We build special machines for rubber plants, and I'd like you to design a robotic rubber injection moulding cell that we can sell about ten times a year. The customers mould a rubber sleeve, 26 mm across and 40 long, onto metal inserts 20 mm across and 46 long. Their compound needs half an hour in a closed mould at 180 °C, and they want 200 good parts an hour. One person should look after it from outside the guarding: feeding inserts, taking away parts and waste, and changing moulds, without ever walking in during production. Parts and waste leave in standard 600 × 400 mm plant containers.

It has to fit a floor of 9 by 7 m with its doors shut, under beams at 3.5 m. It goes to the plant in pieces, and the crane there lifts 5 tonnes. They give us 400 V three-phase, 80 kW in all, and air at 6 bar. It must meet the usual European rules for machines and robot cells. A power cut or an emergency stop must never drop a hot mould. Plants keep such equipment for twenty years, so I don't want anything that moves to be a closed unit that only one firm in the world can mend. We should be able to remake it, or buy its working parts from several makers.

This is premium equipment. Price matters less than a line that stands still, but don't spend money on tooling that ten a year can't repay. We have a normal machine builder's shop with welding, sheet metal, milling, turning and assembly, and suppliers for castings, forgings, gears, extrusions, plastic and rubber moulding, printed parts, springs, heat treatment, coatings and electronics.

---

**Half an hour of cure, three seconds of injection**

Eight complete moulding machines would each use their injection unit for a few seconds in half an hour. A carousel shares one injector, but a single faulty press then stops every mould. So the moulds travel: one injector fills them, plain heated presses cure them, and a robot carries them between.

I put 16 cavities in a mould of 260 × 300 × 160 mm. The solid block weighs 98 kg, about 90 after cutting. Thirty-two cavities would double that, and with a 66 kg hand make about 246 kg, too much for an arm rated at 185 kg.

Eight moulds hold 128 parts, so 200 an hour allows 38 minutes a round, 8 of them for everything but curing. Seven would leave under 4. Each mould gets its own press, so that all can stay hot and shut when the cell pauses. One mould must pass the station every 288 s.

**Fitting it on the floor**

Eight presses side by side, at a 660 mm pitch, take 5.3 m of wall before the injector has any. I stack them in columns of three, three and two, which take 2 m. The injector stands beside them, with its feed and oil unit outside the fence.

The farthest point for the carrying arm is the injector, 3.10 m from its axis. The mould hangs 0.65 m out on the hand, so the flange needs 2.45 m of reach.

One robot could do everything, but it would change hands for every mould. I use a second, small six-axis arm for inserts and parts. It handles two at a time: eight trips for inserts, eight for parts and one for the runner, so each must take less than 17 s. The farthest insert nest is 2.0 m away, and its hand covers 0.3 m of that.

**Arms that can be mended in twenty years**

Complete bought robots would save much work, but their castings and wrists come from one firm. I design the links, and buy servo motors, cycloidal and strain wave reducers, bearings and controllers. That needs sixteen casting patterns, which sand casting makes bearable at ten a year. The castings have about 1.5° of draft or more and usually 4 mm of machining stock, and the closed hollows have core holes.

The large arm has four driven axes. Rods and an elbow plate keep its wrist level, so a filled mould can't tip, and two wrist drives are saved. With the 1,220 mm lower arm level, L2 carries upper arm with rods and elbow plate, wrist, hand and mould: (110 + 70 + 66 + 90) × 9.81 × 1.22 = 4.0 kN m, or about 5 with the lower arm's own weight. A 5.5 kW motor of 30 N m through 214:1, at 85 % efficiency, gives 5.46 rated, and the reducer allows 17.5 at peak. Iron castings from the elbow outward would add roughly 170 kg and 2 kN m, so all of them are A356 aluminium. Turret and lower arm are ductile iron.

L3 has the same drive and needs about 3.3 kN m. L1 lifts nothing: its 4.1 kN m turns roughly 3,200 kg m² at 1.3 rad/s². L4's 410 N m turns about 50 kg m² at 8 rad/s².

On the small arm the hand weighs about 7 kg. S2 needs some 0.8 kN m at full stretch and has 1.07; S3 needs about 0.25 and has 0.41. S1 has 880 N m for turning alone. At the wrist the hand makes under 25 N m on S5, which gives 44, and about 10 on S6, which gives 25. S4 has 120.

Motor cables rise through hollow first-axis reducers, with bores of 80 and 45 mm. Black conduits outside carry air and signals to the hands.

**Holding a hot mould**

Two stainless tines lie in grooves of the mould's lower half, with pegs that stop it sliding off. Spring-applied rod locks hold the gripper without air, and every robot motor has a spring-applied brake. A second gripper at the hand's other end has frames that stand beside the upper half. The hand may carry only one mould at a time.

The upper half lies loose on pins that reach 25 mm into it, and a hard stop on the way up could throw it off them from 0.7 m/s. With a mould, the controller therefore lets the hand rise at 0.4 m/s at most. Even if it stops dead, the half then jumps only 0.4² / (2 × 9.81) = 8 mm. This costs about 3 s a round.

**Filling without blowing the mould open**

Sixteen sleeves and their runners take 154 cm³. A 50 mm plunger with 90 mm of stroke gives 177. Two 100/45 mm cylinders at 250 bar pull with 313 kN, which puts 160 MPa on the rubber. Over some 8,000 mm² of cavities and runners that would part the mould with 1.3 MN. The oil therefore drops to 40 bar at 95 % of the fill, leaving 25 MPa and 200 kN against the clamp's 306.

The shot chamber, 110 mm outside, sees 160 × (2.2² + 1)/(2.2² − 1) = 243 MPa round its bore and an estimated 340 where that meets the floor, so chamber, barrel and nozzle are turned from quenched and tempered 42CrMo4 and hard chromed. At the chamber's diameter that yields at about 550; its fatigue under the chrome is still to be worked out. The injector's frame is two welded 50 mm C plates. They are weakest at the root of the upper jaw, which is 305 mm deep: 306,000 × 330 / (2 × 50 × 305²/6) = 65 MPa. The head plate's welds lie on the edge in tension, and their fatigue over twenty years must be calculated before release.

**Eight presses**

A 160 mm piston at 250 bar gives 500 kN. Each end of a beam passes 250 kN to its side plate through four 25 mm dowels, at 127 MPa in shear. The 80 mm bed, loaded over the mould's 260 mm, sees 250,000 × 205 / (420 × 80²/6) = 114 MPa, which suits S355 plate, as that yields at 325. Beams and sides are cut from plate, and their dowel holes are reamed together and the pairs marked. Cylinders, glands and pistons are turned from C45.

Each platen has four 500 W cartridges. A heater plate, about 43 kg with its cartridges, and half a mould need about 55 minutes to reach 180 °C, before losses. A 20 mm laminate board keeps the heat from the frame. The guide bushes have 0.4 mm of play: guides 386 mm apart grow 0.32 mm when their plate is 70 K warmer than the frame.

**What the operator touches**

Inserts go onto a turntable with a divider and eighteen nests a side. It turns only while a button is held, with torque limited to 15 N m, about 52 N at the rim. Parts and runners slide down PTFE-coated chutes at 35° and drop through slots in the roof of a clear tunnel into the containers. Moulds change on a two-place table in a hatch. It turns by hand once its bolt is drawn, and its divider fills the opening to 4 mm at each side whenever it is bolted.

These frames are sawn slotted aluminium, which needs no tooling. The enclosures are folded and welded sheet. Mesh panels, steel fillers and a guard-locked gate close the rest. Five emergency stops halt the drives and dump the air, while heaters and controls stay on.

**Putting it up and keeping it up**

The large robot goes onto its anchored plate and the small one onto its stand; then come the press columns, injector and station, and last the control cabinet, loading frames, fence and cables. Each robot motor is withdrawn with its input gear, except on S5, which has a belt. A press cylinder is resealed with its crosshead taken out, so the dowels are of the pull-out kind. But the columns stand 40 mm apart, too close for a puller: before release, either their pitch must grow or I must design a way to draw a column out.

**Check against the brief**

- Floor 9 × 7 m: met, 8.0 × 6.3 m over turntable, exchange disc and strip reel.
- Beams at 3.5 m: met. The heater boxes reach 2.97 m, and the large arm with its conduit about 3.0.
- Crane, 5 t: met by estimate. The injector is heaviest at about 3.7 t, still to be weighed, and each of its load rings takes 4. The whole cell is put at 14 t.
- 200 parts an hour: to be tested. It rests on the 8 minutes of handling, and on the small arm making its 17 trips in less than 288 s, since the mould must also be unlatched, opened, shut, latched and exchanged in that time. Rejects have to be won back by a shorter round.
- 180 °C: to be tested for evenness. The cut-outs open at 220 °C.
- 80 kW: not shown yet, and to be tested. Heaters 36, oil 15, tempering 6, robots 18 and the rest about 4 make 79, before the oil motor's losses; at 92 % efficiency it draws 16.3, which would make 80.3. The feeders add up to 125 A, with nothing in hand. The PLC therefore heats at most sixteen of the eighteen platens at once: that makes 76.3, and warming up takes an eighth longer, about 62 minutes before losses. But the robots' motors are rated 24.9 together, which would make 83.2. Either their controllers must hold them to 18, or the PLC may heat only twelve platens while they run, for 75.2.
- Air at 6 bar: to be tested. The grippers have their rated force only at 6 bar, so losses in the line cost some grip.
- No entry in production, and plant containers: met, but a 90 kg mould needs the plant's hoist at the hatch, and one side of the turntable feeds only one mould, so someone must load it every 288 s. Whether one person can do so while changing a mould has to be timed; if not, the turntable needs more nests.
- No dropped mould: to be tested loaded. Brakes and rod locks are there, and the slow rise keeps the loose upper half on its pins in a hard stop.
- Safety rules: not met yet, and to be assessed on the first cell. The robots have no mechanical stops on their main axes and rely on safety-rated zones. Both arms need buffered stops on their first three axes; their strength has to be worked out, and they may cost some turn.
- Mendable for twenty years: met in part. Reducer seats follow a size class, and their hole patterns must be matched to the maker chosen. A second maker's reducer must be made to fit each seat, by an adapter ring if need be, which may lengthen the joint; on L1 and S1 its centre gear must also mesh with the pinion of the motor beside it.
- Cost: not costed. The sixteen patterns are the price of owning the arms.

Other weak spots: with its full rated payload on top of the hand, at full reach, L2 needs about 6.1 kN m and S2 1.11, both over their rated torque though under peak. The hand must therefore count in the payload, which leaves about 5.3 and 1.0. The hands' conduits allow only about half the turn of L4 and S6, and the controllers must be limited to that. The barrel sees an estimated 480 MPa in compression round its strip mouth, and needs a pressure test first. Nothing latches a filled mould on its way to the press, so rubber still under pressure may lift the upper half and flash; tests must show how long the injector has to hold it. Each mould needs a latch that holds its halves together whenever it is carried; its strength has to be worked out, and it costs weight and time at the station.

The model that follows has no latch, stops or adapter rings yet. Next:

1. Design latch and stops; the release waits for both.
2. Settle the second reducers before patterns are ordered; the release waits for this too.
3. Work out the fatigue of the shot chamber and of the head plate's welds, and make it possible to pull the presses' dowels; the release waits for these as well.

design.py (build123d, millimetres) builds the pieces and their assembly, and ends with product, the parts list, where each made piece names the folder of its shop programs. Part 1 of 8:

FILE: design.py
"""Rubber moulding cell: a palletising robot, a six-axis robot, a C-frame injector, eight curing presses and a mould station in one fence."""

import math
from bisect import bisect
from collections import defaultdict, namedtuple
from contextlib import contextmanager
from functools import cache, wraps
from itertools import accumulate

from build123d import *


# ---- Standards
PITCH = {3: 0.5, 4: 0.7, 5: 0.8, 6: 1, 8: 1.25, 10: 1.5, 12: 1.75, 14: 1.5, 16: 2, 20: 2.5, 24: 3, 27: 2}  # ISO 261 coarse, but M14 and M27 are fine
OIL_PORT = 14  # ISO 9974-1, M14 x 1.5
CLEAR = {3: 3.4, 4: 4.5, 5: 5.5, 6: 6.6, 8: 9, 10: 11, 12: 13.5, 16: 17.5, 20: 22}  # ISO 273 medium
HEAD = {3: 5.5, 4: 7, 5: 8.5, 6: 10, 8: 13, 10: 16, 12: 18, 16: 24, 20: 30}  # ISO 4762, class 12.9; set in thread locker on all that moves
KEY = {3: 2.5, 4: 3, 5: 4, 6: 5, 8: 6, 10: 8, 12: 10, 16: 14, 20: 17}
SINK = {3: 6.5, 4: 8, 5: 10, 6: 11, 8: 15, 10: 18, 12: 20, 16: 26, 20: 33}  # DIN 974
DRAFT, STOCK, LEAD_IN = 1.5, 4, 0.8  # of sand castings, and the chamfer at the mouth of a seat
SLIP, TIGHT = 0.05, 0.04  # on the diameter of a shaft
EDGE_BREAK, PLATE_CORNER = 0.3, 2  # all cut edges in metal are broken so much; the least radius of a large plate's corners
CLAMP_HOLE = 6.6  # for the screws that hold wide work on the machine

# ---- Servo motors and reducers
# Motors have standard flanges. Reducers have the diameter and rating of their class, but not one maker's hole pattern
Motor = namedtuple("Motor", "name side body cap cap_h pilot circle m flange shaft reach")
MOTOR_55 = Motor("Motor 5500 W", 174, 190, 150, 45, 114.3, 200, 12, 20, 35, 60)
MOTOR_20 = Motor("Motor 2000 W", 130, 150, 110, 40, 110, 145, 8, 13, 24, 45)
MOTOR_10 = Motor("Motor 1000 W", 90, 145, 82, 35, 80, 100, 6, 10, 14, 35)
MOTOR_02 = Motor("Motor 200 W", 60, 66, 50, 16, 50, 70, 4, 8, 9, 26)
SHAFT_THREADS = {35: (12, 30), 24: (8, 22), 14: (5, 14), 9: (3, 16)}  # for each shaft: the thread in its end, and its depth
GEAR_SCREWS = {35: (60, 44), 24: (50, 32), 14: (35, 25), 9: (20, 6)}  # length of the screw that holds an input gear, and the web that it clamps
PINION_SCREWS = {35: (40, 12), 24: (25, 5)}  # the same for the short pinions of the first axes
GEAR_PLAY = 0.01  # an input gear's bore, H7, on its motor's shaft
Reducer = namedtuple("Reducer", "name body flange rim length circle m count screw out out_circle out_m out_count out_screw pilot gear plate")
RV_700 = Reducer("Reducer 700", 310, 385, 30, 105, 350, 12, 16, 60, 270, 200, 16, 16, 60, 120, 56, 25)
RV_100 = Reducer("Reducer 100", 190, 240, 22, 90, 216, 8, 12, 50, 160, 80, 12, 10, 80, 40, 40, 20)
RV_42 = Reducer("Reducer 42", 140, 186, 20, 80, 164, 8, 8, 50, 116, 84, 10, 6, 40, 50, 40, 20)
RV_12 = Reducer("Reducer 12", 105, 144, 18, 85, 126, 6, 8, 50, 88, 62, 6, 6, 35, 36, 28, 25)
WAVE_20 = Reducer("Wave gear 20", 64, 90, 8, 30, 79, 4, 8, 20, 54, 38, 4, 6, 16, 20, 18, 10)
Hollow = namedtuple("Hollow", "name outside height circle m out out_circle out_m out_count out_screw pilot bore room offset gear")
RV_500C = Hollow("Hollow reducer 500", 530, 110, 490, 12, 410, 350, 16, 8, 80, 160, 80, 35, 170, 56)
RV_100C = Hollow("Hollow reducer 100", 300, 70, 278, 8, 246, 200, 10, 6, 40, 90, 45, 25, 100, 40)
SPIGOT, RUNNING = 3, 0.1  # height of a pilot; play between the parts of a unit
LIP_SEAL = (10, 12)  # DIN 3760, height of its section and width, on the centre tube of a hollow reducer
GREASE_CIRCLES = {RV_700: 230, RV_100: 148}  # of inlet and outlet beside the motor; smaller plates have them in the rim
PRESSED = 0.02  # a hole for a hardened dowel is reamed so much under its size
DOWEL, DOWEL_SEAT = (12, 32), 18  # two locate each robot; the mastering fixture sits in the tops of their holes and in the flange's pin hole
DOWEL_SLOT = 2  # the second stands in a slot so much longer than wide, and only sets the heading
CONDUIT_L, CONDUIT_S, CONDUIT_LIFT = 36, 30, 38  # the conduits to the hands, and their middle above a link

# ---- Large robot. In each link x runs along it and z along its joints, toward the robot's right
LARGE_AT, LARGE_HEADING = (3065, 1225), 85
FLOOR_PLATE, FLOOR_PLATE_SHIFT = (1110, 1200, 30), 75
PEDESTAL_H, PEDESTAL_DECK, PEDESTAL_WALL, PEDESTAL_FOOT = 640, 605, 24, 42
PEDESTAL_PLAN, PEDESTAL_TOP, PEDESTAL_SOLE = (850, 780), (780, 700), (930, 940)
PEDESTAL_BOLTS = [(x * side, 432 * end) for x in (355, 415) for side in (-1, 1) for end in (-1, 1)]
PEDESTAL_DOWELS, PEDESTAL_HOLES = [(-385, -432), (385, -432)], [(-275, 150), (-250, 420)]
CONTROLLER_L, CONTROLLER_L_AT = (600, 470, 490), (10, -255)
AIR_UNIT_AT = (0, 570)  # behind the pedestal
SHOULDER = (390, 340)  # axis 2, from axis 1 and the turret's underside
LOWER_ARM, UPPER_ARM, CRANK, FLANGE_AT = 1220, 1300, 560, (255, -165)
LOWER_ANGLE, UPPER_ANGLE = 129, 7.5  # from level
REAR_LEVER, FRONT_LEVER = (-500, 245), (460, 270)
TURRET_R, TURRET_FLOOR = 275, 50
TURRET_BOLTS = (0, 15, 30, 150, 165, 180, 195, 210, 225, 240, 330, 345)
TURRET_GREASE = (135, 195)
CHEEK_IN, CHEEK_WEB, CHEEK_OUT, CHEEK_R = 165, 215, 255, 205
HUB_FACE = CHEEK_OUT - RV_700.length
LEVER_MID, CRANK_FACE, LOWER_MID, CRANK_MID = -190, -25, -90, 15
FORK_IN, FORK_OUT, EYE_FACE = 76, 138, 70
LOWER_ROWS = [(20, -150, 150, -142, -38, 4), (250, -172, 105, -146, -34, 4), (450, -175, 58, -146, 10, 4), (650, -168, 54, -142, 85, 4.5), (850, -148, 72, -134, 118, 5), (1080, -100, 84, -126, 122, 5)]
UPPER_ROWS = [(-550, -60, 66, -17, 28, 4), (-420, -32, 140, -29, 44, 4), (-230, -12, 218, -50, 60, 5), (0, -50, 250, -66, 66, 5), (200, -14, 238, -66, 66, 5), (450, 2, 184, -64, 64, 5), (800, -30, 116, -60, 60, 4.5), (1020, -50, 60, -58, 58, 4), (1290, -66, 66, -58, 58, 4)]  # its neck clears the wrist's motor when the arm is folded down
DRIVE_ROD_ROWS = [(10, -58, 68, -26, 26, 4), (150, 4, 160, -27, 27, 4), (320, 72, 226, -28, 28, 5), (620, 128, 272, -28, 28, 5), (900, 112, 262, -28, 28, 5), (1070, 36, 184, -27, 27, 4), (1210, -58, 68, -26, 26, 4)]
DRIVE_ROD_POCKETS = [((190, 102, 42), (400, 168, 48)), ((515, 190, 48), (715, 203, 48)), ((830, 196, 48), (1035, 126, 40))]  # in its right side
REAR_ROD_ROWS = [(20, -30, 38, -19, 19, 4), (540, 62, 128, -19, 19, 4), (1200, -30, 36, -19, 19, 4)]  # bowed to clear the shoulder at full stretch
ARM_WALL, CORE_HOLE = 13, 64
Pivot = namedtuple("Pivot", "name bore outside width eye seat m screw")  # double-row taper roller units
ROD_PIVOT, CRANK_PIVOT = Pivot("Rod", 40, 80, 55, 58, 24, 12, 100), Pivot("Crank", 60, 110, 78, 82, 40, 16, 140)
TAPER = (70, 125, 26)  # ISO 355 bearing 30214
SLEEVE, SLEEVE_COLLAR, PIN_HEAD, TOOL_FLANGE = (86, 72), 100, (116, 14), (160, 35)
PLATE_HUB = (-3 * EYE_FACE - SLEEVE[1], -EYE_FACE - SLEEVE[1])
CONE_SPACER = 84  # outside; it is faced at assembly to 0.05 of preload, and takes the pull of the pin's screw
TOOL_CIRCLE_L, TOOL_RECESS_L, TOOL_PIN_L = 125, (80, 8), (10, 20)  # ISO 9409-1-125-6-M10
HAND_BEAM, HAND_POST, POST_WEB, HAND_TURN = (1000, 200, 20), 105, 55, -LARGE_HEADING
HAND_RIB, HAND_RIB_Y, RIB_SCREWS = (860, 80, 25, 20), 88, (50, 140, 240, 320, 400)  # length, height in the middle and at the ends, thickness
RIB_WINDOW = (38, 34)  # diameter and height of the conduit's way to the valves
Gripper = namedtuple("Gripper", "name length width height open stroke jaw rod m holes")
MOULD_GRIPPER, MOULD_GRIPPER_AT = Gripper("Mould gripper", 150, 170, 90, 150, 42, 22, 25, 10, (100, 120)), 350
TINE, CLAW, CLAW_WINDOW = (500, 50, 20), (420, 150, 8), (85, 60)
TINE_GRIP, PEG_PITCH = 305, 100  # from a gripper's middle to the mould's; two dowels on each side enter the mould as pegs
UPPER_ARM_CLAMPS = [(200, 238, 0), (720, 133, -11)]  # place and lean; beyond the second, the conduit swings out beside the wrist's motor

# ---- Small robot, its links laid out like the large one's
SMALL_AT, STAND_AT = (-1105, 2045), (-1125, 2045)
STAND_H, STAND_TOP, STAND_SOLE, STAND_LEGS, TUBE = 900, (680, 710, 25), (760, 1000, 20), (590, 620), (80, 4)
CONTROLLER_S, SHELF_H = (470, 320, 400), 190
BASE_H, BASE_FOOT, BASE_BOLTS, BASE_R = 230, (343, 24), 290, 148
SWIVEL_R, SWIVEL_FLOOR, SWIVEL_BOLTS = 155, 34, (45, 70, 175, 200, 225, 250, 275, 300)
BASE_DOWELS, SWIVEL_GREASE = [(-105, -152), (105, -152)], (195, 260)
S_SHOULDER, S_ARM, S_OFFSET, S_FOREARM, S_FLANGE = (150, 225), 790, 250, 835, 100
S_ARM_ANGLE, S_FOREARM_ANGLE, S_WRIST_ANGLE = 141, -7, -90  # from level
S_ARM_IN, S_ARM_OUT, S_ARM_MID, S_RECESS = 80, 170, 120, (112, 25)
S_ARM_ROWS = [(10, -100, 100, 86, 164, 3.5), (200, -84, 84, 86, 176, 3.5), (450, -74, 74, 86, 178, 3.5), (650, -72, 72, 86, 172, 3.5), (785, -74, 74, 86, 160, 3.5)]
S4_SEAT_X = 125
ROOT_X = S4_SEAT_X + RV_12.length
FOREARM = S_FOREARM - ROOT_X
FOREARM_ROWS = [(12, -54, 54, -54, 54, 2), (130, -52, 52, -54, 54, 2.3), (230, -54, 54, -64, 70, 3), (330, -56, 56, -72, 82, 4), (470, -54, 54, -80, 82, 4.5), (600, -52, 52, -82, 82, 4.5)]
HAND_R, HAND_SIDE, HAND_BACK = 55, 62, -43
CHEEK_FACE = HAND_SIDE + WAVE_20.length
BELT_SPAN, PULLEYS, BELT_W = 205, (20, 24), 12  # HTD 5M, 520 long
COVER_ENDS, COVER_H, COVER_R = (FOREARM - 260, FOREARM), 32, 57
COVER_SCREWS = [(FOREARM - 55 - 50 * k, side * 49) for k in range(5) for side in (-1, 1)]
SUPPORT = (30, 47, 9)  # ball bearing 6906
TOOL_CIRCLE_S, SMALL_FLANGE, TOOL_RECESS_S, TOOL_PIN_S = 50, (63, 14), (31.5, 6), (6, 14)  # ISO 9409-1-50-4-M6
INSERT_GRIPPER = Gripper("Insert gripper", 50, 30, 40, 35, 12, 8, 8, 5, (36, 18))
INSERT_GRIPPER_AT, PART_GRIPPER_AT = 315, 440  # from the flange's axis to the middle of each pair
TOOL_POST, TOOL_PLATE, FINGER, SMALL_VALVES = 54, 16, (44, 44, 6), (-85, 0)
FINGER_PAD, FINGER_VEE = (40, 22.5, 8), (5.5, 120)  # the vees centre an insert or a part; the flats beside them can shut to 1, so a sprue takes the jaws' whole force
FINGER_GROOVE = (3, 1.5)  # along the flats: the sprue swells into it, and its edges bite
S_ARM_CLAMPS, FOREARM_CLAMP = [(200, 40, 175), (615, 40, 171)], (480, 60, -30)

# ---- Slotted profile, enclosures and switchgear
PROFILE, PROFILE_SLOT, PROFILE_DEEP, PROFILE_CORE = 45, 8.2, 12, 6.8
SKIN, DOOR_DEPTH, HINGE = 2, 20, (12, 40)
CABLE_ENTRY, CAM_Z, KEEPER, DOOR_LIP = 70, (-45, -41), (30, 15, 2), (32, 150, 3)
SWITCH_SHAFT = 10  # square, from the isolator into its handle on the door
Enclosure = namedtuple("Enclosure", "name width depth height doors plate")
CABINET, INJECTOR_CABINET, HEATER_BOX = Enclosure("Cabinet", 1000, 490, 2000, 2, 6), Enclosure("Injector cabinet", 1000, 430, 1780, 2, 6), Enclosure("Heater box", 600, 230, 345, 1, 10)
Device = namedtuple("Device", "name width height depth")
ISOLATOR, BREAKERS, CONTACTOR, SUPPLY = Device("Isolator", 110, 150, 100), Device("Breaker block", 320, 90, 75), Device("Safety contactor", 90, 150, 150), Device("Power supply", 85, 125, 125)
PLC, SAFETY_RELAY, TERMINALS, HEATER_RELAY = Device("PLC", 360, 145, 130), Device("Safety controller", 135, 100, 120), Device("Terminal row", 600, 60, 50), Device("Heater relay", 95, 110, 120)
FEEDER = Device("Feeder breaker", 105, 160, 90)
AMPLIFIER, FUSES = Device("Servo amplifier", 70, 220, 150), Device("Fuse block", 110, 80, 70)
DISPLAY, FILTER_FAN, MAIN_SWITCH, SELECTOR = Device("Display", 205, 140, 12), Device("Filter fan", 204, 204, 18), Device("Isolator handle", 95, 110, 10), Device("Mode selector", 75, 75, 10)
DEVICE_FOOT, BUTTON_HOLE = 6.5, 22.3  # IEC 60947-5-1
BOARD, BOARD_HOLES, BOARD_POST = (120, 80, 1.6), (110, 70), 10

# ---- Curing presses
COLUMNS, COLUMN_PITCH, COLUMN_AT = (3, 3, 2), 660, (2970, 3950)
PRESS_W, PRESS_D, PRESS_SIDE = 540, 420, 40
FOOT_H, SOLE_H, FIRST_BED, TIER = 80, 30, 230, 800
BED_H, DAYLIGHT, CROSSHEAD_H, SIDE_TOP = 80, 410, 100, 95
PLATEN, HEATER_PLATE, INSULATION, RAM_PLATE, PLATEN_SCREWS = (370, 400), (370, 340, 45), 20, 50, (335, 280)
BEAM_BOW, BEAM_SCREW_SINK, RAM_SWITCH_Y = 35, 18, -180
CARTRIDGE, CARTRIDGE_THREAD, CARTRIDGES, CUT_OUT_X = (25, 320), 27, (-135, -48, 48, 135), -90  # thick enough for one drill to pass the whole plate
EARTH_X, EARTH_LUG = 88, (12, 18)  # a platen's earth point, masked when it is blackened; the offset and height of its lug's barrel
RAM_BORE, RAM_ROD, RAM_STROKE, RAM_SEAL = 160, 90, 60, 5
RAM_GAP, GLAND_NOSE, PISTON_HEAD = 0.2, (140, 25), (48, 88)  # rod and piston run on guide bands, clear of the steel
Groove = namedtuple("Groove", "floor z width")
WIPER, ROD_SEAL, ROD_BAND = Groove(98, -21, 5), Groove(105, -10, 11), Groove(93.1, 8, 25)  # ISO 6195, 5597 and 10766
PISTON_SEAL, PISTON_BANDS = Groove(144.5, 65, 6.3), [Groove(156.9, z, 9.7) for z in (51.5, 75)]  # ISO 7425-1 and 10766
CYLINDER_FLANGE, CYLINDER_BODY, CYLINDER_CIRCLE, GLAND_H = (296, 30), (222, 177), 260, 25
CYLINDER_CAP, CAP_ROUND, CAP_WAY = 40, 12, (8, 45)  # the bore runs out into the cap in a round beyond the piston's travel; the oil way's diameter and radius
GUIDE_D, GUIDE_BORE, GUIDES = 25, 25.4, ((100, 165), (-100, -165))  # the bushes leave room for a plate 70 K warmer than its frame
MOULD, CAVITY_D, CAVITY_PITCH, MOULD_PINS = (260, 300, 80), 26, 60, ((0, -130), (0, 130))  # with runners they take 154 of the shot's 177 cm3
CAVITY_DEPTHS, RUNNER, GATE_SECTION = (26, 14), (6, 3), (3, 0.5)  # the parts stay in the deeper, lower half; the gates tear two at a time as the parts are taken, and the runner is pulled last
SPRUE_PULLER = (8, 7)  # the slug in the three turns of this thread under the runner draws the sprue from its bush, and strips at 80 N or less
SPRUE_BUSH, SPRUE, NOZZLE_SEAT = (20, 38, 18), (6, 10), (20, 10, 3)  # shank, head and its height; the sprue's ends; the cone of the nozzle's tip
SEAT_LEAD_IN, LOCATING_PIN = 1.2, (16, 22)  # two pins, under the guide pins, locate a mould on the shuttle and under the nozzle
PIN_LAND, PIN_RELIEF = (11, 15), 0.4  # a pin bears only on this short land, so a mould may tilt 0.7 degree on it
INSERT_SEAT, BEAM_DOWEL = (20.1, 3), (25, 80)  # for inserts 20 x 46; the dowels carry the press's 500 kN
STACK = INSULATION + HEATER_PLATE[2]
RAM_TOP = 2 * STACK + 2 * MOULD[2] + RAM_PLATE
ROD_END = RAM_TOP - DAYLIGHT - CROSSHEAD_H
BOX_POST, BOX_LIFT = 760, 190

# ---- Injection machine, about its nozzle's axis
INJECTOR_AT, INJECTOR_CABINET_AT, POWER_UNIT_AT = (1800, 4050), (2620, 5030), (1220, 5450)
C_PLATE, C_GAP, C_FRONT, C_THROAT, C_BACK, C_TOP = 50, 300, -268, 300, 1900, 2060
TABLE_Z, HEAD_Z, BRIDGE_Z, YOKE_Z, FRAME_PLATE = 650, 1475, 1840, 2215, 60
CLAMP_TABLE, CLAMP_STROKE, CLAMP_ROD_TOP = (560, 40), 360, 785  # the mould is clamped 10 before the end of the stroke
CLAMP_GUIDES = [(x, -y) for x, y in GUIDES]
GUARD, GUARD_Z, GUARD_WINDOW = (510, 825, 460), 1305, (280, 500, -60)
PLUNGER, SCREW_D, SHOT_STROKE, NOZZLE_D, SHOT_CYLINDERS = 50, 25, 90, 50, 290
SHOT_BORE, SHOT_ROD = 100, 45  # the two cylinders pull with 313 kN: 160 MPa on the rubber
SHOT_STUD, SHOT_NUT, SHOT_WASHER = (33, 2, 100), (50, 28.7), (34, 60, 5)  # ISO 6020-2 rod end M33 x 2, drawn to 300 kN against a pull of 157; ISO 8673 and 7089
FEED_THROAT, FEED_MOUTH = (64, 81, 5), (20, 53)  # the barrel is thicker round the strip's mouth: diameter, end and run-out; the mouth's diameter and place
BARREL_RELIEF = 35  # above the screw's flights the bore is wider, for the reamer to run out
# At 95 % of the filling stroke the power unit drops to 40 bar: 25 MPa then open the mould with 200 kN, against the clamp's 306
CHAMBER_Z, CHAMBER_D, CHAMBER_FLANGE, BARREL_TIP = (1700, 1930), 110, 24, 1845
CHAMBER_ROUND = 6  # the chamber's bore runs out into its floor in a round beyond the barrel's travel
NOZZLE_L, NOZZLE_BORE, NOZZLE_LAND = 240, 12, (32, 2.5)  # the land bears first, and seals metal on metal with 400 MPa
NOZZLE_Z, TIP_BODY, TIP_REACH, TIP_STROKE = CHAMBER_Z[0] - 0.5, 40, 55, 4  # the rising mould pushes the sprung tip back by 2.5
Jacket = namedtuple("Jacket", "name bore z")
BARREL_JACKET, CHAMBER_JACKET, NOZZLE_JACKET = Jacket("Small water jacket", PLUNGER, 2078), Jacket("Water jacket", CHAMBER_D, 1775), Jacket("Small water jacket", NOZZLE_D, 1590)
GUARD_HANDLE, GUARD_COVER = (209, -190, 110), (350, 250)
RAMP, RAMP_ANGLE, RAMP_AT = (C_GAP, 1100, 12), 9, 760
EYE_Y, EYE_SEAT = (385, 1190), 90  # the machine's centre of mass lies midway between the left and the right load ring
LOAD_RING, LOAD_RING_BAIL = (24, 37), (110, 64, 20)  # thread and its length; each ring is rated for the whole machine
REAR_GUARD, REAR_GUARD_Y = (395, 1700, 4), 1370  # shuts the way between the frame and its cabinet
SWING_ARM, SWING_TURN = (1070, 300, 440), 142
BRIDGE_TOP = BRIDGE_Z + FRAME_PLATE

# ---- Mould station, about its opener's axis
STATION_AT, TABLE_X, TABLE_W, TABLE_H, TABLE_TOP = (545, 2130), (-665, 705), 880, 1000, 20
PILLAR, PILLARS, OPENER_PLATE = (40, 1020), (374, 540), (430, 610, 30)
OPENER_Z, OPENER_STROKE, OPENER_BODY = 1290, 400, (90, 800)
RAIL, RAIL_GAUGE, CARRIAGE = (1300, 34, 29), 300, (80, 70, 48)
SHUTTLE, SHUTTLE_X, LOADING_X, SHUTTLE_DRIVE_Y = (340, 430, 20), 455, -325, 215
EJECTOR_Z, EJECTOR_STROKE, EJECTOR_BODY, EJECTOR_SHELF = 832, 120, (80, 420), (362, 392)
LIFTER, LIFTER_SCREWS = (100, 50, 12, 300), 36
HOLD_DOWN, HOLD_DOWN_Y, RISER_H = (220, 25), (250, 320), 95
SHUTTLE_BOARD = (340, 260, 10)  # keeps the mould's heat from the carriages
TABLE_MID, TABLE_L = sum(TABLE_X) / 2, TABLE_X[1] - TABLE_X[0]

# ---- Cabinet, loading frame, exchange table and fence
CABINET_AT, PLINTH_H, BEACON = (500, 235), 100, (70, 110, 58)
ROOF_EYE = (12, 42, 12)  # DIN 580
ROOF_BAR = (CABINET.width - 2 * SKIN, 50, 12)  # two carry the eyes' pull into the side walls
TURN_BAY, BIN_BAY, BIN_BAY_DEPTH, FRAME_H, PANE = (-1720, -1090), (-1045, -50), 630, 2210, 8
TURN_RAILS, BIN_RAILS = (110, 700, 1040), (100, 490, 880)
TURNTABLE, TURNTABLE_Z, NEST, NEST_ROWS = (576, 15), 905, (42, 32), 160
TURN_DIVIDER, TURN_APRON = (TURNTABLE[0] - 10, 88, 10), (245, 157)  # they shut the window above the turntable and below it; the divider's ends pass the lower button station
BIN, BINS_AT = (400, 600, 320), (-810, -285)  # Euro containers
CHUTE_SLOPE, CHUTE_Z, CHUTE_REACH, CHUTE_SIDE = 35, 726, 345, 90  # things slide at a friction under 0.7; rubber has about 0.3 on the chutes' PTFE coat
CHUTES = {"Part chute": (310, 640, -1), "Runner chute": (250, 440, 1)}  # a runner is 240 across its corners
CHUTE_SPACER, CHUTE_OFFSET = 15, 45  # spacers part the stripper plates, and bring a chute's side over its bin
DROP_SLOTS, DROP_SLOT_Y = {"Part chute": 130, "Runner chute": 250}, 355  # lengths and rear edge of the slots in the roof of the bins' tunnel
TUNNEL_SCREWS = (180, 340), (200, 360)  # their heights in its sides and in its back
STRIPPER, STRIPPER_EDGE, STRIPPERS = (150, 80, 3), 25, 4  # their wiping edges stand just above the rail that carries them
EXCHANGE_X, EXCHANGE_H = (4860, 5290), 640
EXCHANGE_TOP, EXCHANGE_TONGUE = 20, 190  # the top floors the hatch from side to side; its tongue carries the slewing ring
EXCHANGE_DISC, MOULD_REST, REST_AT = (956, 15), (280, 260, 20), 215
SLEWING_RING, SLEWING_CIRCLES, TABLE_BOLT = (100, 185, 34), (112, 170), (12, 260, 14)  # the bolt's diameter, radius and throw
HATCH_RAILS, HATCH_CLAMPS, HATCH_GAP, HATCH_STOP_Z = (150, EXCHANGE_H - PROFILE / 2, 1000), (1060, 2010), 4.5, 1150
FENCE_H, POST, STILE, PANEL_Z, PANEL_SCREWS = 2200, (60, 5), (30, 20, 1.5), (130, 2190), (400, 1850)
FENCE_FILLER = (176, 2060, 4)  # shuts the way between the last post and the injector
MESH_PITCH, MESH_WIRE = 40, 2.5
LEFT_X, RIGHT_X, BAY_Y, BACK_Y, HATCH_Y = -2100, 5355, 3300, 4480, (1540, 2670)
EXCHANGE_AT = (RIGHT_X, sum(HATCH_Y) / 2)  # the table turns about the middle of the hatch, so both moulds lie clear of its rail
EXCHANGE_W = HATCH_Y[1] - HATCH_Y[0] - POST[0] - PROFILE - 16  # between the table's legs, and between the hatch's uprights
EXCHANGE_Y = [EXCHANGE_AT[1] + side * EXCHANGE_W / 2 for side in (-1, 1)]
FENCE_RUNS = [
    [(1045, 0), (1585, 0), (2715, 0), (4035, 0), (RIGHT_X, 0), (RIGHT_X, HATCH_Y[0])],
    [(RIGHT_X, HATCH_Y[1]), (RIGHT_X, 2990), (RIGHT_X, BACK_Y), (4225, BACK_Y), (2905, BACK_Y)],  # its last bay shuts the back of the presses
    [(1390, 4460), (710, 4460), (710, BAY_Y), (-610, BAY_Y), (LEFT_X, BAY_Y), (LEFT_X, 2980), (LEFT_X, 1490), (LEFT_X, 0), (-1780, 0)],
]
LOCK_POST, HINGE_POST = FENCE_RUNS[2][1:3]
GATE_BAY, GATE_GAP, GATE_SWING, GATE_HINGE = 1130, 20, 84, (18, 60)
LOCK_Z, LOCK_INSET, GATE_PLATE, BOLT_THROW = 1100, 100, 8, 35
LOCK_SHIELD, SHIELD_BAR, SHIELD_BARS, SHIELD_SCREWS = (360, 560, 6), (300, 12), 10 * MESH_PITCH, 6 * MESH_PITCH  # clear sheets keep open mesh 250 from the escape knob; ISO 13857 asks for 200
PANEL_CLIP, PANEL_CLIP_LAP = (40, 25, 5, 80), 18

# ---- Cables and hoses
CONDUIT, LEAD, HOSE, AIR, EARTH = "black rubber", "#a9abad plastic", "#202022 plastic", "#2f6fd0 plastic", "green and yellow plastic"
SERVO = "#e8872a plastic"
OIL_HOSE, CLAMP_HOSE = 14, 25  # outside diameters of EN 857 2SC hoses, DN 6 and DN 16
DOOR_LOOP = 110  # height of the slack loop in a door's earth wire

# ---- Materials and finishes
STEEL = "mild steel S235"
PLATE_STEEL = "structural steel S355"
SHEET_STEEL = "steel DC01"
C45 = "steel C45"
ALLOY_STEEL = "alloy steel 42CrMo4"
STAINLESS = "stainless steel 304"
IRON = "cast iron"
DUCTILE_IRON = "ductile iron"
ALUMINIUM = "aluminium 6061-T6"
EXTRUDED = "aluminium 6063-T6"
CAST_ALUMINIUM = "aluminium A356"
ACETAL = "acetal (POM)"
PRESS_BOARD = "phenolic laminate"  # the glass-reinforced grade, for 200 C, and 230 for a short time
NYLON = "PA12"
YELLOW = "#f5d312 paint"
POST_YELLOW = "#ecd040 paint"
BLUE = "#2479bd paint"
GREY = "#d3d5d6 paint"
CREAM = "#d8d7c8 paint"
GRAPHITE = "#58595b paint"
SOOT = "#38322f paint"
BLACK = "#1c1c1c paint"
BLACKENED = "blackened steel"


# ======================================================================== Features

UP, DOWN, RIGHT, LEFT, BACK, FRONT = (0, 0, 1), (0, 0, -1), (1, 0, 0), (-1, 0, 0), (0, 1, 0), (0, -1, 0)
ABOVE, BELOW = (Align.CENTER, Align.CENTER, Align.MIN), (Align.CENTER, Align.CENTER, Align.MAX)
FLIP = Rot(180, 0, 0)
Feature = namedtuple("Feature", "kind place d depth more")
FEATURES = []


def piece(make):
    """Builds a piece once, and keeps its machined features with it."""

    @cache
    @wraps(make)
    def built(*sizes):
        FEATURES.clear()
        part = make(*sizes)
        part.features = tuple(FEATURES)
        return part

    return built


def facing(at, way, across=None):
    """A place on a face: its z points out of the metal."""
    return Plane(origin=at, x_dir=across or (BACK if way[0] else RIGHT), z_dir=way).location


def level(z):
    return Pos(0, 0, z)


def under(z):
    return facing((0, 0, z), DOWN)


def spots(face, points):
    return [face * Pos(x, y) for x, y in points]


def polar(radius, angle):
    return radius * math.cos(math.radians(angle)), radius * math.sin(math.radians(angle))


def ring(face, circle, count, first=None):
    """Places evenly round a bolt circle, half a step off the x axis unless first says otherwise."""
    return spots(face, [polar(circle / 2, (180 / count if first is None else first) + 360 * k / count) for k in range(count)])


def grid(face, dx, dy, nx=2, ny=2):
    return spots(face, [((i - (nx - 1) / 2) * dx, (j - (ny - 1) / 2) * dy) for i in range(nx) for j in range(ny)])


def sunk_by(places, depth):
    return [place * level(-depth) for place in places]


def cut_round(kind, places, d, depth, more=None):
    with Locations(*places):
        Cylinder(d / 2, depth, align=BELOW, mode=Mode.SUBTRACT)
    FEATURES.extend(Feature(kind, place, d, depth, more) for place in places)


def drilled(places, d, depth, through=True):
    cut_round("drill", places, d, depth, through)


def reamed(places, d, depth, through=True):
    cut_round("ream", places, d, depth, through)
    if not through:
        with Locations(*places):
            Cylinder(d / 2 - 0.15, depth + 1, align=BELOW, mode=Mode.SUBTRACT)


def dowel_holes(places, d, depth):
    """Blind, and reamed down to the drill's point."""
    cut_round("ream", places, d, depth - 1, False)
    with Locations(*places):
        Cylinder(d / 2, depth, align=BELOW, mode=Mode.SUBTRACT)


def tapped(places, m, depth, through=False):
    """A thread; a blind one is drilled three pitches deeper."""
    cut_round("tap", places, m, depth, through)
    if not through:
        with Locations(*places):
            Cylinder((m - PITCH[m]) / 2, depth + 3 * PITCH[m], align=BELOW, mode=Mode.SUBTRACT)


def counterbored(places, m, depth, sink):
    cut_round("sink", places, SINK[m], sink)
    drilled(places, CLEAR[m], depth)


def bored(place, d, depth, rough=0, lead_in=LEAD_IN):
    """A round seat with a lead-in; rough is the hole that is there before."""
    cut_round("bore", [place], d, depth, (rough, lead_in))
    if lead_in:
        with Locations(place):
            Cone(d / 2, d / 2 + lead_in, lead_in, align=BELOW, mode=Mode.SUBTRACT)


def lead_ins(places, d, size):
    """Chamfers the mouths of drilled or reamed holes."""
    with Locations(*places):
        Cone(d / 2, d / 2 + size, size, align=BELOW, mode=Mode.SUBTRACT)
    FEATURES.extend(Feature("mouth", place, d, size, (0, size)) for place in places)


def faced(place, d, stock=STOCK, rough=0):
    """Takes a casting's stock off a round face."""
    cut_round("face", [place * level(stock + 1)], d, stock + 1, rough)


def planed(place, stock=STOCK):
    """Takes a casting's stock off a whole side."""
    with Locations(place):
        Box(3000, 3000, stock + 1, align=ABOVE, mode=Mode.SUBTRACT)
    FEATURES.append(Feature("plane", place, 0, stock, None))


def break_edges(plate):
    """Chamfers a plate's cut edges on both faces."""
    chamfer(plate.faces().filter_by(Plane.XY).edges(), EDGE_BREAK)
    FEATURES.append(Feature("edge", Pos(), 0, EDGE_BREAK, None))


def clamp_holes(points, face=Pos()):
    drilled(spots(face * level(400), points), CLAMP_HOLE, 800)


def slotted(places, length, width, depth, kind="slot"):
    """A milled slot along x, length between the centres of its round ends."""
    for place in places:
        with BuildSketch(Plane(place)) as plan:
            SlotCenterToCenter(length, width)
        extrude(plan.sketch, -depth, mode=Mode.SUBTRACT)
        FEATURES.append(Feature(kind, place, width, depth, length))


def turned(points, mode=Mode.ADD):
    """Revolves (radius, z) points about z; a third value rounds a square corner."""
    with BuildSketch(Plane.XZ) as half:
        Polygon(*[point[:2] for point in points], align=None)
        for r, z, radius in (point for point in points if len(point) == 3):
            fillet(half.vertices().sort_by_distance((r, z, 0))[0], radius)
    revolve(half.sketch.faces(), Axis.Z, mode=mode)
    FEATURES.append(Feature("turn", Pos(), 0, 0, tuple(points)))


def disc(d, z0, z1, at=Pos(), mode=Mode.ADD):
    with Locations(at * level(z0)):
        Cylinder(d / 2, z1 - z0, align=ABOVE, mode=mode)


def block(x, y, z, mode=Mode.ADD):
    """A box; each of x, y and z is (from, to), or one size about the middle."""
    spans = [s if isinstance(s, tuple) else (-s / 2, s / 2) for s in (x, y, z)]
    with Locations(tuple(min(s) for s in spans)):
        Box(*(abs(b - a) for a, b in spans), align=Align.MIN, mode=mode)


def slab(length, width, z0, z1, corner=0, at=Pos(), mode=Mode.ADD):
    with BuildSketch(Plane(at * level(z0))) as plan:
        RectangleRounded(length, width, corner) if corner else Rectangle(length, width)
    extrude(plan.sketch, z1 - z0, mode=mode)


def shaped(points, z0, z1, corner=0, at=Pos(), mode=Mode.ADD):
    with BuildSketch(Plane(at * level(z0))) as plan:
        Polygon(*points, align=None)
        if corner:
            fillet(plan.vertices(), corner)
    extrude(plan.sketch, z1 - z0, dir=Plane(at).z_dir, mode=mode)


def outline(circles):
    """The face inside a band laid anticlockwise round circles (x, y, r); a negative r is a hollow in the edge."""
    if len(circles) == 1:
        return Face(Wire.make_circle(circles[0][2], Plane(origin=circles[0][:2])))
    tangents, edges = [], []
    for (x0, y0, r0), (x1, y1, r1) in zip(circles, circles[1:] + circles[:1]):
        angle = math.atan2(y1 - y0, x1 - x0) - math.acos((r0 - r1) / math.hypot(x1 - x0, y1 - y0))
        normal = Vector(math.cos(angle), math.sin(angle))
        tangents.append((Vector(x0, y0) + normal * r0, Vector(x1, y1) + normal * r1))
    for (a, b), (c, _) in zip(tangents, tangents[1:] + tangents[:1]):
        edges += [Edge.make_line(a, b), Edge.make_tangent_arc(b, b - a, c)]
    return Face(Wire(edges))


def pad(circles, start, *ends, edge=8):
    """A cast pad: the outline at z = start, drafted toward each end, with rounded edges there."""
    with BuildPart() as cast:
        for end in ends:
            half = Solid.extrude_taper(outline(list(circles)), (0, 0, abs(end - start)), DRAFT)
            if edge:
                half = half.fillet(edge, half.faces().sort_by(Axis.Z)[-1].edges())
            add((half if end > start else half.mirror(Plane.XY)).moved(level(start)))
    return cast.part


def cast_hole(x, y, d, waist, *ends):
    """A hole that the pattern leaves: narrowest at z = waist, and d across at its widest end."""
    slope = math.tan(math.radians(DRAFT))
    neck = d / 2 - slope * max(abs(end - waist) for end in ends)
    with BuildPart() as hole:
        for end in ends:
            with Locations(facing((x, y, waist), UP if end > waist else DOWN)):
                Cone(neck, neck + slope * abs(end - waist), abs(end - waist), align=ABOVE)
    return hole.part


def section(x, y0, y1, z0, z1, n, mid):
    """The outline across a link at x, widest at z = mid and drafted from there. n: 2 an ellipse, 6 nearly square."""
    y, half, edges = (y0 + y1) / 2, (y1 - y0) / 2, []
    for high in (z1 - mid, z0 - mid):
        lean = math.tan(math.radians(DRAFT + 1)) * abs(high)
        turns = [k * math.pi / 400 for k in range(401)]
        rise = [abs(math.sin(t)) ** (2 / n) if 0 < k < 400 else 0 for k, t in enumerate(turns)]
        fine = [Vector(x, y + (half - lean * r) * math.copysign(abs(math.cos(t)) ** (2 / n), math.cos(t)), mid + high * r) for t, r in zip(turns, rise)]
        run = [0, *accumulate((b - a).length for a, b in zip(fine, fine[1:]))]
        marks = [(bisect(run, s := run[-1] * k / 12) - 1, s) for k in range(1, 12)]
        points = [fine[0], *(fine[i] + (fine[i + 1] - fine[i]) * ((s - run[i]) / (run[i + 1] - run[i])) for i, s in marks), fine[-1]]
        ways = [Vector(0, -lean, way * high).normalized() * (run[-1] / 12) for way in (1, -1)]
        edges.append(Edge.make_spline(points, ways, parameters=list(range(13)), scale=False))
    return Wire(edges)


def even(rows, count=14):
    """Rows at even steps, on curves that pass through the given ones and never overshoot them."""
    steps = [b[0] - a[0] for a, b in zip(rows, rows[1:])]
    rates = [[(v - u) / h for u, v in zip(a, b)] for a, b, h in zip(rows, rows[1:], steps)]
    slopes = [rates[0], *([2 * p * q / (p + q) if p * q > 0 else 0 for p, q in zip(a, b)] for a, b in zip(rates, rates[1:])), rates[-1]]
    out = []
    for i in range(count):
        s, k = i * sum(steps) / (count - 1), 0
        while k < len(steps) - 1 and s > steps[k]:
            s, k = s - steps[k], k + 1
        t, h = s / steps[k], steps[k]
        out.append([(1 + 2 * t) * (1 - t) ** 2 * a + t * (1 - t) ** 2 * h * p + t * t * (3 - 2 * t) * b + t * t * (t - 1) * h * q
                    for a, b, p, q in zip(rows[k], rows[k + 1], slopes[k], slopes[k + 1])])
    return out


def limb(rows, mid, wall=0, span=(-math.inf, math.inf)):
    """A smooth solid along x through rows (x, y0, y1, z0, z1, n), parted at z = mid; with wall, the room inside it over span."""
    return Solid.make_loft([section(x, y0 + wall, y1 - wall, z0 + wall, z1 - wall, n, mid) for x, y0, y1, z0, z1, n in even(rows) if span[0] <= x <= span[1]])


def threads_of(part, *male):
    """The tapped holes of a bought unit, and its studs (d, z from, z to), as the product lists them."""
    holes = [{"male": False, "d": f.d, "pitch": PITCH[f.d], "from": list(f.place.position), "to": list((f.place * level(-f.depth)).position)} for f in part.features if f.kind == "tap"]
    return holes + [{"male": True, "d": d, "pitch": PITCH[d], "from": [0, 0, a], "to": [0, 0, b]} for d, a, b in male]


@piece
def make_screw(m, length):
    """ISO 4762."""
    with BuildPart() as screw:
        disc(HEAD[m], 0, m)
        disc(m, -length, 0)
        with BuildSketch(Plane.XY.offset(m)):
            RegularPolygon(KEY[m] / 2, 6, major_radius=False)
        extrude(amount=-m / 2, mode=Mode.SUBTRACT)
    return screw.part


@piece
def make_nut(m, across, high):
    with BuildPart() as nut:
        with BuildSketch():
            RegularPolygon(across / 2, 6, major_radius=False)
            Circle(m / 2, mode=Mode.SUBTRACT)
        extrude(amount=high)
    return nut.part


@piece
def make_ring(bore, outside, width):
    """A seal, bush or bearing ring of plain section."""
    with BuildPart() as plain:
        disc(outside, 0, width)
        disc(bore, 0, width, mode=Mode.SUBTRACT)
    return plain.part


@piece
def make_pin(d, length):
    with BuildPart() as pin:
        disc(d, 0, length)
        chamfer(pin.edges().filter_by(GeomType.CIRCLE), d / 16)
    return pin.part


@piece
def make_o_ring(middle, cord):
    with BuildPart() as seal:
        Torus(middle / 2, cord / 2)
    return seal.part


@piece
def make_tube(width, height, wall, length):
    with BuildPart() as tube:
        box_tube(width, height, wall, length)
    return tube.part


def folded(length, width, thick, flanges):
    """A sheet on z = 0 with flanges of these outside heights at +x, +y, -x and -y, bent at a radius of its thickness."""
    inset = [2 * thick if high else 0 for high in flanges]
    block((inset[2] - length / 2, length / 2 - inset[0]), (inset[3] - width / 2, width / 2 - inset[1]), (0, thick))
    for k, high in enumerate(flanges):
        if high:
            out, half = (length / 2, width / 2) if k % 2 == 0 else (width / 2, length / 2)
            start, end = half - inset[(k + 1) % 4], inset[k - 1] - half
            with BuildSketch(Plane(Rot(0, 0, 90 * k) * facing((out - 2 * thick, start, 2 * thick), FRONT))) as bend:
                Circle(2 * thick)
                Circle(thick, mode=Mode.SUBTRACT)
                Rectangle(2 * thick, 2 * thick, align=(Align.MIN, Align.MAX), mode=Mode.INTERSECT)
                with Locations((thick, 0)):
                    Rectangle(thick, high - 2 * thick, align=Align.MIN)
            extrude(bend.sketch, start - end)
    FEATURES.append(Feature("fold", Pos(), (length, width), thick, flanges))


def box_tube(width, height, wall, length):
    """Hollow section along z."""
    slab(width, height, 0, length, 2 * wall)
    slab(width - 2 * wall, height - 2 * wall, 0, length, wall, mode=Mode.SUBTRACT)


# ======================================================================== Motors and reducers


def octagon(motor, z0, z1):
    with BuildSketch(Plane.XY.offset(z0)) as plan:
        Rectangle(motor.side, motor.side)
        across = motor.circle - HEAD[motor.m] - 3
        Rectangle(across, across, rotation=45, mode=Mode.INTERSECT)
    extrude(plan.sketch, z1 - z0)


@piece
def make_stator(motor):
    """Flange, wound stator and power socket; the flange's face is z = 0."""
    with BuildPart() as stator:
        slab(motor.side, motor.side, 0, motor.flange, motor.m)
        octagon(motor, motor.flange, 0.75 * motor.body)
        disc(motor.pilot - SLIP, -SPIGOT, 0)
        disc(0.25 * motor.side, 0, 0.1 * motor.side, facing((0, motor.side / 2, 0.55 * motor.body), BACK))
        disc(0.55 * motor.side + 1, motor.flange, 0.75 * motor.body, mode=Mode.SUBTRACT)
        disc(motor.shaft + RUNNING, -SPIGOT, motor.flange, mode=Mode.SUBTRACT)
        drilled(ring(level(motor.flange), motor.circle, 4), CLEAR[motor.m], motor.flange)
    return stator.part


def shaft_key(motor, z0, z1, mode=Mode.ADD):
    """DIN 6885 parallel key."""
    block((0, 0.6 * motor.shaft), round(0.3 * motor.shaft), (z0, z1), mode)


@piece
def make_rotor(motor):
    with BuildPart() as rotor:
        disc(motor.shaft, -motor.reach, motor.body + motor.cap_h / 2)
        disc(0.55 * motor.side, motor.flange + RUNNING, 0.75 * motor.body - RUNNING)
        shaft_key(motor, -motor.reach, -0.4 * motor.reach)
        tapped([under(-motor.reach)], *SHAFT_THREADS[motor.shaft])
    return rotor.part


@piece
def make_brake(motor):
    with BuildPart() as brake:
        octagon(motor, 0.75 * motor.body, motor.body)
        disc(motor.shaft + RUNNING, 0, motor.body, mode=Mode.SUBTRACT)
    return brake.part


@piece
def make_encoder(motor):
    with BuildPart() as encoder:
        disc(motor.cap, motor.body, motor.body + motor.cap_h)
        chamfer(encoder.edges().sort_by(Axis.Z)[-1], motor.cap_h / 4)
        block(0.3 * motor.cap, (0, 0.56 * motor.cap), (motor.body, motor.body + 0.7 * motor.cap_h))
        disc(motor.shaft + RUNNING, motor.body, motor.body + motor.cap_h / 2 + 1, mode=Mode.SUBTRACT)
    return encoder.part


def seal_circle(gear):
    return (gear.body + gear.out) / 2


def face_groove(circle, top):
    """For an O-ring of 2 mm cord."""
    r = circle / 2
    turned([(r - 1.4, top - 1.5), (r + 1.4, top - 1.5), (r + 1.4, top), (r - 1.4, top)], Mode.SUBTRACT)


@piece
def make_reducer_case(gear):
    """Pin ring and outer races; its flange bears on z = 0."""
    with BuildPart() as case:
        disc(gear.body - SLIP, 5 - gear.length, gear.rim + SPIGOT)
        disc(gear.flange, 0, gear.rim)
        disc(gear.out + RUNNING, -gear.length, gear.rim + SPIGOT, mode=Mode.SUBTRACT)
        disc(seal_circle(gear) + RUNNING, -0.6 * gear.length - RUNNING, -0.2 * gear.length + RUNNING, mode=Mode.SUBTRACT)
        face_groove(seal_circle(gear), gear.rim + SPIGOT + 0.2)
        drilled(ring(level(gear.rim), gear.circle, gear.count), CLEAR[gear.m], gear.rim)
    return case.part


def web_of(gear):
    """What the output's screws clamp."""
    return gear.out_screw - round(1.6 * gear.out_m)


@piece
def make_reducer_output(gear):
    with BuildPart() as output:
        disc(gear.out, -gear.length, gear.rim - 4)
        disc(seal_circle(gear), -0.6 * gear.length, -0.2 * gear.length)
        disc(gear.pilot - SLIP, -gear.length - SPIGOT, -gear.length)
        disc(gear.gear + RUNNING, -0.6 * gear.length, gear.rim, mode=Mode.SUBTRACT)
        disc(gear.gear + 4 + RUNNING, -0.5 * gear.length - RUNNING, -0.3 * gear.length + RUNNING, mode=Mode.SUBTRACT)
        if gear is RV_100:
            tapped(ring(under(-gear.length), gear.out_circle, gear.out_count), gear.out_m, 2 * gear.out_m)
        else:
            depth = gear.length + gear.rim - 4
            counterbored(ring(level(gear.rim - 4), gear.out_circle, gear.out_count), gear.out_m, depth, depth - web_of(gear))
    return output.part


def gear_screw(motor, short):
    """Thread, length and clamped web."""
    return SHAFT_THREADS[motor.shaft][0], *(PINION_SCREWS if short else GEAR_SCREWS)[motor.shaft]


@piece
def make_input_gear(d, motor, length, short=False):
    """It slides onto the motor's keyed shaft, and a screw draws it against the shaft's end; z = 0 is the motor's face."""
    (m, _, web), mouth = gear_screw(motor, short), -SPIGOT - 1
    with BuildPart() as gear:
        disc(d, -length, mouth)
        chamfer(gear.edges().sort_by(Axis.Z)[0], LEAD_IN)
        bored(level(mouth), motor.shaft + GEAR_PLAY, motor.reach + mouth)
        shaft_key(motor, -motor.reach, 0, Mode.SUBTRACT)
        counterbored([under(-length)], m, length - motor.reach, length - motor.reach - web)
    return gear.part


def input_length(gear):
    return gear.rim + gear.plate + 0.6 * gear.length - 1


def grease_ports(gear):
    """Inlet and outlet in a motor plate; a strain wave gear is greased for life."""
    if gear in GREASE_CIRCLES:
        return ring(level(gear.plate), GREASE_CIRCLES[gear], 2, 0)
    return [] if gear is WAVE_20 else [facing((side * gear.flange / 2, 0, gear.plate / 2 + 1), (side, 0, 0)) for side in (1, -1)]


def grease_ways(ports, length):
    tapped(ports, 6, 14)
    drilled(ports, 5, length)


@piece
def make_grease_nipple():
    """DIN 71412 A, M6."""
    with BuildPart() as nipple:
        with BuildSketch():
            RegularPolygon(3.5, 6, major_radius=False)
        extrude(amount=3)
        turned([(0, -5.5), (3, -5.5), (3, 3), (2.2, 6), (3.25, 8), (2, 10.5), (0, 10.5)])
    return nipple.part

@piece
def make_conduit_clamp(d):
    """A ring about x on its M8 stud."""
    with BuildPart() as clamp:
        disc(8, -10, CONDUIT_LIFT)
        disc(d + 16, -15, 15, facing((0, 0, CONDUIT_LIFT), RIGHT))
        block(30, d + 36, (CONDUIT_LIFT - 7, CONDUIT_LIFT + 7))
        disc(d, -15, 15, facing((0, 0, CONDUIT_LIFT), RIGHT), Mode.SUBTRACT)
    return clamp.part


@piece
def make_motor_plate(gear, motor):
    """Closes a reducer's grease room and centres its motor."""
    with BuildPart() as plate:
        disc(gear.flange, 0, gear.plate)
        bored(level(gear.plate), motor.pilot, gear.plate, motor.pilot - 6)
        bored(under(0), gear.body, SPIGOT + 0.2, motor.pilot - 6, 0.5)
        over_seal = abs(motor.circle - seal_circle(gear)) < motor.m + 5  # such threads are blind, and leave the O-ring's face whole
        tapped(ring(level(gear.plate), motor.circle, 4), motor.m, 2 * motor.m if over_seal else gear.plate, through=not over_seal)
        counterbored(ring(level(gear.plate), gear.circle, gear.count), gear.m, gear.plate, gear.m + 0.5)
        if gear in GREASE_CIRCLES:
            tapped(grease_ports(gear), 6, gear.plate, through=True)
        elif grease_ports(gear):
            grease_ways(grease_ports(gear), (gear.flange - motor.pilot) / 2 + 1)
    return plate.part


def reducer_seat(face, gear, wall, stock=STOCK, rough=None):
    """The face, bore and threads that take a reducer's case."""
    rough = gear.body - 16 if rough is None else rough
    faced(face, gear.flange + 40, stock, rough)
    bored(face, gear.body, wall, rough)
    tapped(ring(face, gear.circle, gear.count), gear.m, 2.75 * gear.m)


def output_seat(face, gear, across, stock=STOCK, rough=0):
    """The face, recess and threads that take a reducer's output."""
    if across:
        faced(face, across, stock, rough)
    bored(face, gear.pilot, SPIGOT + 1, rough)
    if gear is not RV_100:
        tapped(ring(face, gear.out_circle, gear.out_count), gear.out_m, 2 * gear.out_m)


def hollow_seals(gear):
    """The centre tube, the lip seal's seat, and the O-ring's circle."""
    return gear.bore + 10, gear.bore + 10 + 2 * LIP_SEAL[0], gear.out + 18


@piece
def make_hollow_case(gear, angles):
    with BuildPart() as case:
        disc(gear.outside, 5 - gear.height, 0)
        disc(gear.out + 12 - SLIP, 0, SPIGOT)
        disc(gear.out + RUNNING, -gear.height, SPIGOT, mode=Mode.SUBTRACT)
        disc(gear.out + 14 + RUNNING, -0.8 * gear.height - RUNNING, -0.5 * gear.height + RUNNING, mode=Mode.SUBTRACT)
        tapped(spots(Pos(), [polar(gear.circle / 2, a) for a in angles]), gear.m, 3 * gear.m)
        face_groove(hollow_seals(gear)[2], 0)
    return case.part


@piece
def make_hollow_output(gear):
    with BuildPart() as output:
        disc(gear.out, -gear.height, -gear.room)
        disc(gear.out + 14, -0.8 * gear.height, -0.5 * gear.height)
        disc(gear.pilot - SLIP, -gear.height - SPIGOT, -gear.height)
        disc(hollow_seals(gear)[0], -gear.room, SPIGOT + LIP_SEAL[1])
        disc(gear.bore + 20, 2 * RUNNING - 5, -1)
        disc(gear.bore, -gear.height - SPIGOT, SPIGOT + LIP_SEAL[1], mode=Mode.SUBTRACT)
        depth = gear.height - gear.room
        counterbored(ring(level(-gear.room), gear.out_circle, gear.out_count), gear.out_m, depth, depth - web_of(gear))
    return output.part


@piece
def make_lip_seal(shaft, outside, width):
    """A cup whose open side, z = width, faces the grease or the oil; drawn as fitted."""
    inner, outer = shaft / 2 - 0.1, outside / 2 + 0.05
    with BuildPart() as seal:
        turned([(inner + 0.3, 0), (outer, 0), (outer, width), (outer - 2, width), ((inner + outer) / 2, width / 2), (inner + 2, width), (inner, width)])
    return seal.part


# ======================================================================== Large robot


def floor_anchors(length, width, count):
    return [(side * (length / 2 - 45), (k / (count - 1) - 0.5) * (width - 110)) for side in (-1, 1) for k in range(count)]


@piece
def make_floor_plate():
    length, width, thick = FLOOR_PLATE
    with BuildPart() as plate:
        slab(length, width, 0, thick, 15, Pos(0, FLOOR_PLATE_SHIFT))
        drilled(spots(Pos(0, FLOOR_PLATE_SHIFT, thick), floor_anchors(length, width, 8)), 24, thick)
        break_edges(plate)
        tapped(spots(level(thick), PEDESTAL_BOLTS), 20, thick, through=True)
        reamed(spots(level(thick), PEDESTAL_DOWELS), DOWEL[0] - PRESSED, thick)
        tapped(controller_feet(Pos(*CONTROLLER_L_AT, thick), CONTROLLER_L), 8, thick, through=True)
        tapped(air_unit_feet(Pos(*AIR_UNIT_AT, thick)), 8, thick, through=True)
    return plate.part


def air_unit_feet(face):
    return grid(face * Pos(0, 45), 140, 0, 2, 1)


@piece
def make_air_unit():
    """Hand valve, filter regulator and dump valve on their stand."""
    with BuildPart() as unit:
        block(180, (-35, 60), (0, 4))
        block(180, (-35, -30), (0, 230))
        block(170, 60, (165, 230))
        disc(50, 50, 165)
        for x, high in ((-58, 255), (0, 290), (58, 280)):
            disc(38, 230, high, Pos(x, 0))
        drilled(air_unit_feet(level(4)), CLEAR[8], 4)
    return unit.part


def tapering(bottom, top, z0, z1, corner):
    """A rounded box that narrows upward."""
    with BuildPart() as box:
        for size, z in ((bottom, z0), (top, z1)):
            with BuildSketch(Plane.XY.offset(z)):
                RectangleRounded(*size, corner)
        loft(ruled=True)
    return box.part


@cache
def pedestal_skin():
    with BuildPart() as skin:
        add(tapering(PEDESTAL_PLAN, PEDESTAL_TOP, -STOCK, PEDESTAL_DECK, 70))
        fillet(skin.edges().group_by(Axis.Z)[-1], 35)
        add(tapering(PEDESTAL_SOLE, [s - 4 for s in PEDESTAL_SOLE], -STOCK, PEDESTAL_FOOT, 40))
        add(pad([(0, 0, TURRET_R)], PEDESTAL_DECK - 5, PEDESTAL_H + STOCK))
    return skin.part


@cache
def pedestal_room():
    """The hollow, with the controller's tunnel and the two side arches."""
    with BuildPart() as room:
        add(tapering(*([s - 2 * PEDESTAL_WALL for s in size] for size in (PEDESTAL_PLAN, PEDESTAL_TOP)), -STOCK, PEDESTAL_DECK - 30, 50))
        add(pad([(0, 0, TURRET_R - 35)], PEDESTAL_DECK - 40, PEDESTAL_H - 48))
        add(tapering((650, 1100), (625, 1060), -STOCK, 530, 10))
        add(tapering((1100, 440), (1060, 260), -STOCK, 500, 10))
        add(pad([(0, 0, 62)], PEDESTAL_DECK - 50, PEDESTAL_H + 40, edge=0))
    return room.part


def base_locators(points, foot):
    """A hole for the first dowel, and for the second a slot that points at it, under the mastering fixture's other hole."""
    (hole, slot), deep = spots(Pos(), points), DOWEL[1] - DOWEL_SEAT + 1
    reamed([hole * FLIP], DOWEL[0], foot)
    slotted([slot * FLIP], DOWEL_SLOT, DOWEL[0], deep, "dowel slot")
    reamed([slot * level(foot)], DOWEL[0], foot - deep)


@piece
def make_pedestal():
    with BuildPart() as pedestal:
        add(pedestal_skin())
        add(pedestal_room(), mode=Mode.SUBTRACT)
        planed(under(0))
        output_seat(level(PEDESTAL_H), RV_500C, 2 * TURRET_R + 10, rough=110)
        drilled(spots(level(PEDESTAL_FOOT), PEDESTAL_BOLTS), CLEAR[20], PEDESTAL_FOOT)
        base_locators(PEDESTAL_DOWELS, PEDESTAL_FOOT)
        drilled([facing((side * PEDESTAL_PLAN[0] / 2, end * y, z), (side, 0, 0)) for y, z in PEDESTAL_HOLES for side in (-1, 1) for end in (-1, 1)], 25, 60)  # for the transport brackets
    return pedestal.part


def controller_feet(face, size):
    return spots(face, [(side * (size[0] / 2 - 60), -size[1] / 2 - 15) for side in (-1, 1)])


@piece
def make_controller(size):
    """A robot's servo controller, with operator panel, breaker and fan grille on its door."""
    width, depth, height = size
    door = facing((0, -depth / 2, 0), FRONT)
    with BuildPart() as box:
        block(width, (20 - depth / 2, depth / 2), (0, height))
        block(width - 60, (-depth / 2 - 30, 0), (0, 4))
        drilled(controller_feet(level(4), size), CLEAR[8], 4)
        slab(0.55 * width, 90, -20, 6, 5, door * Pos(0.18 * width, height - 75))
        fan = door * Pos(90 - width / 2, 0.55 * height)
        disc(130, -20, 8, fan)
        for angle in range(0, 360, 20):
            slab(36, 5, 3, 8, 2, fan * Rot(0, 0, angle) * Pos(40, 0), Mode.SUBTRACT)
        disc(44, -20, 22, door * Pos(-0.05 * width, 0.22 * height))
        for x in (0, 0.12, 0.3):
            disc(34, 6, 24, door * Pos(x * width, height - 75))
    return box.part
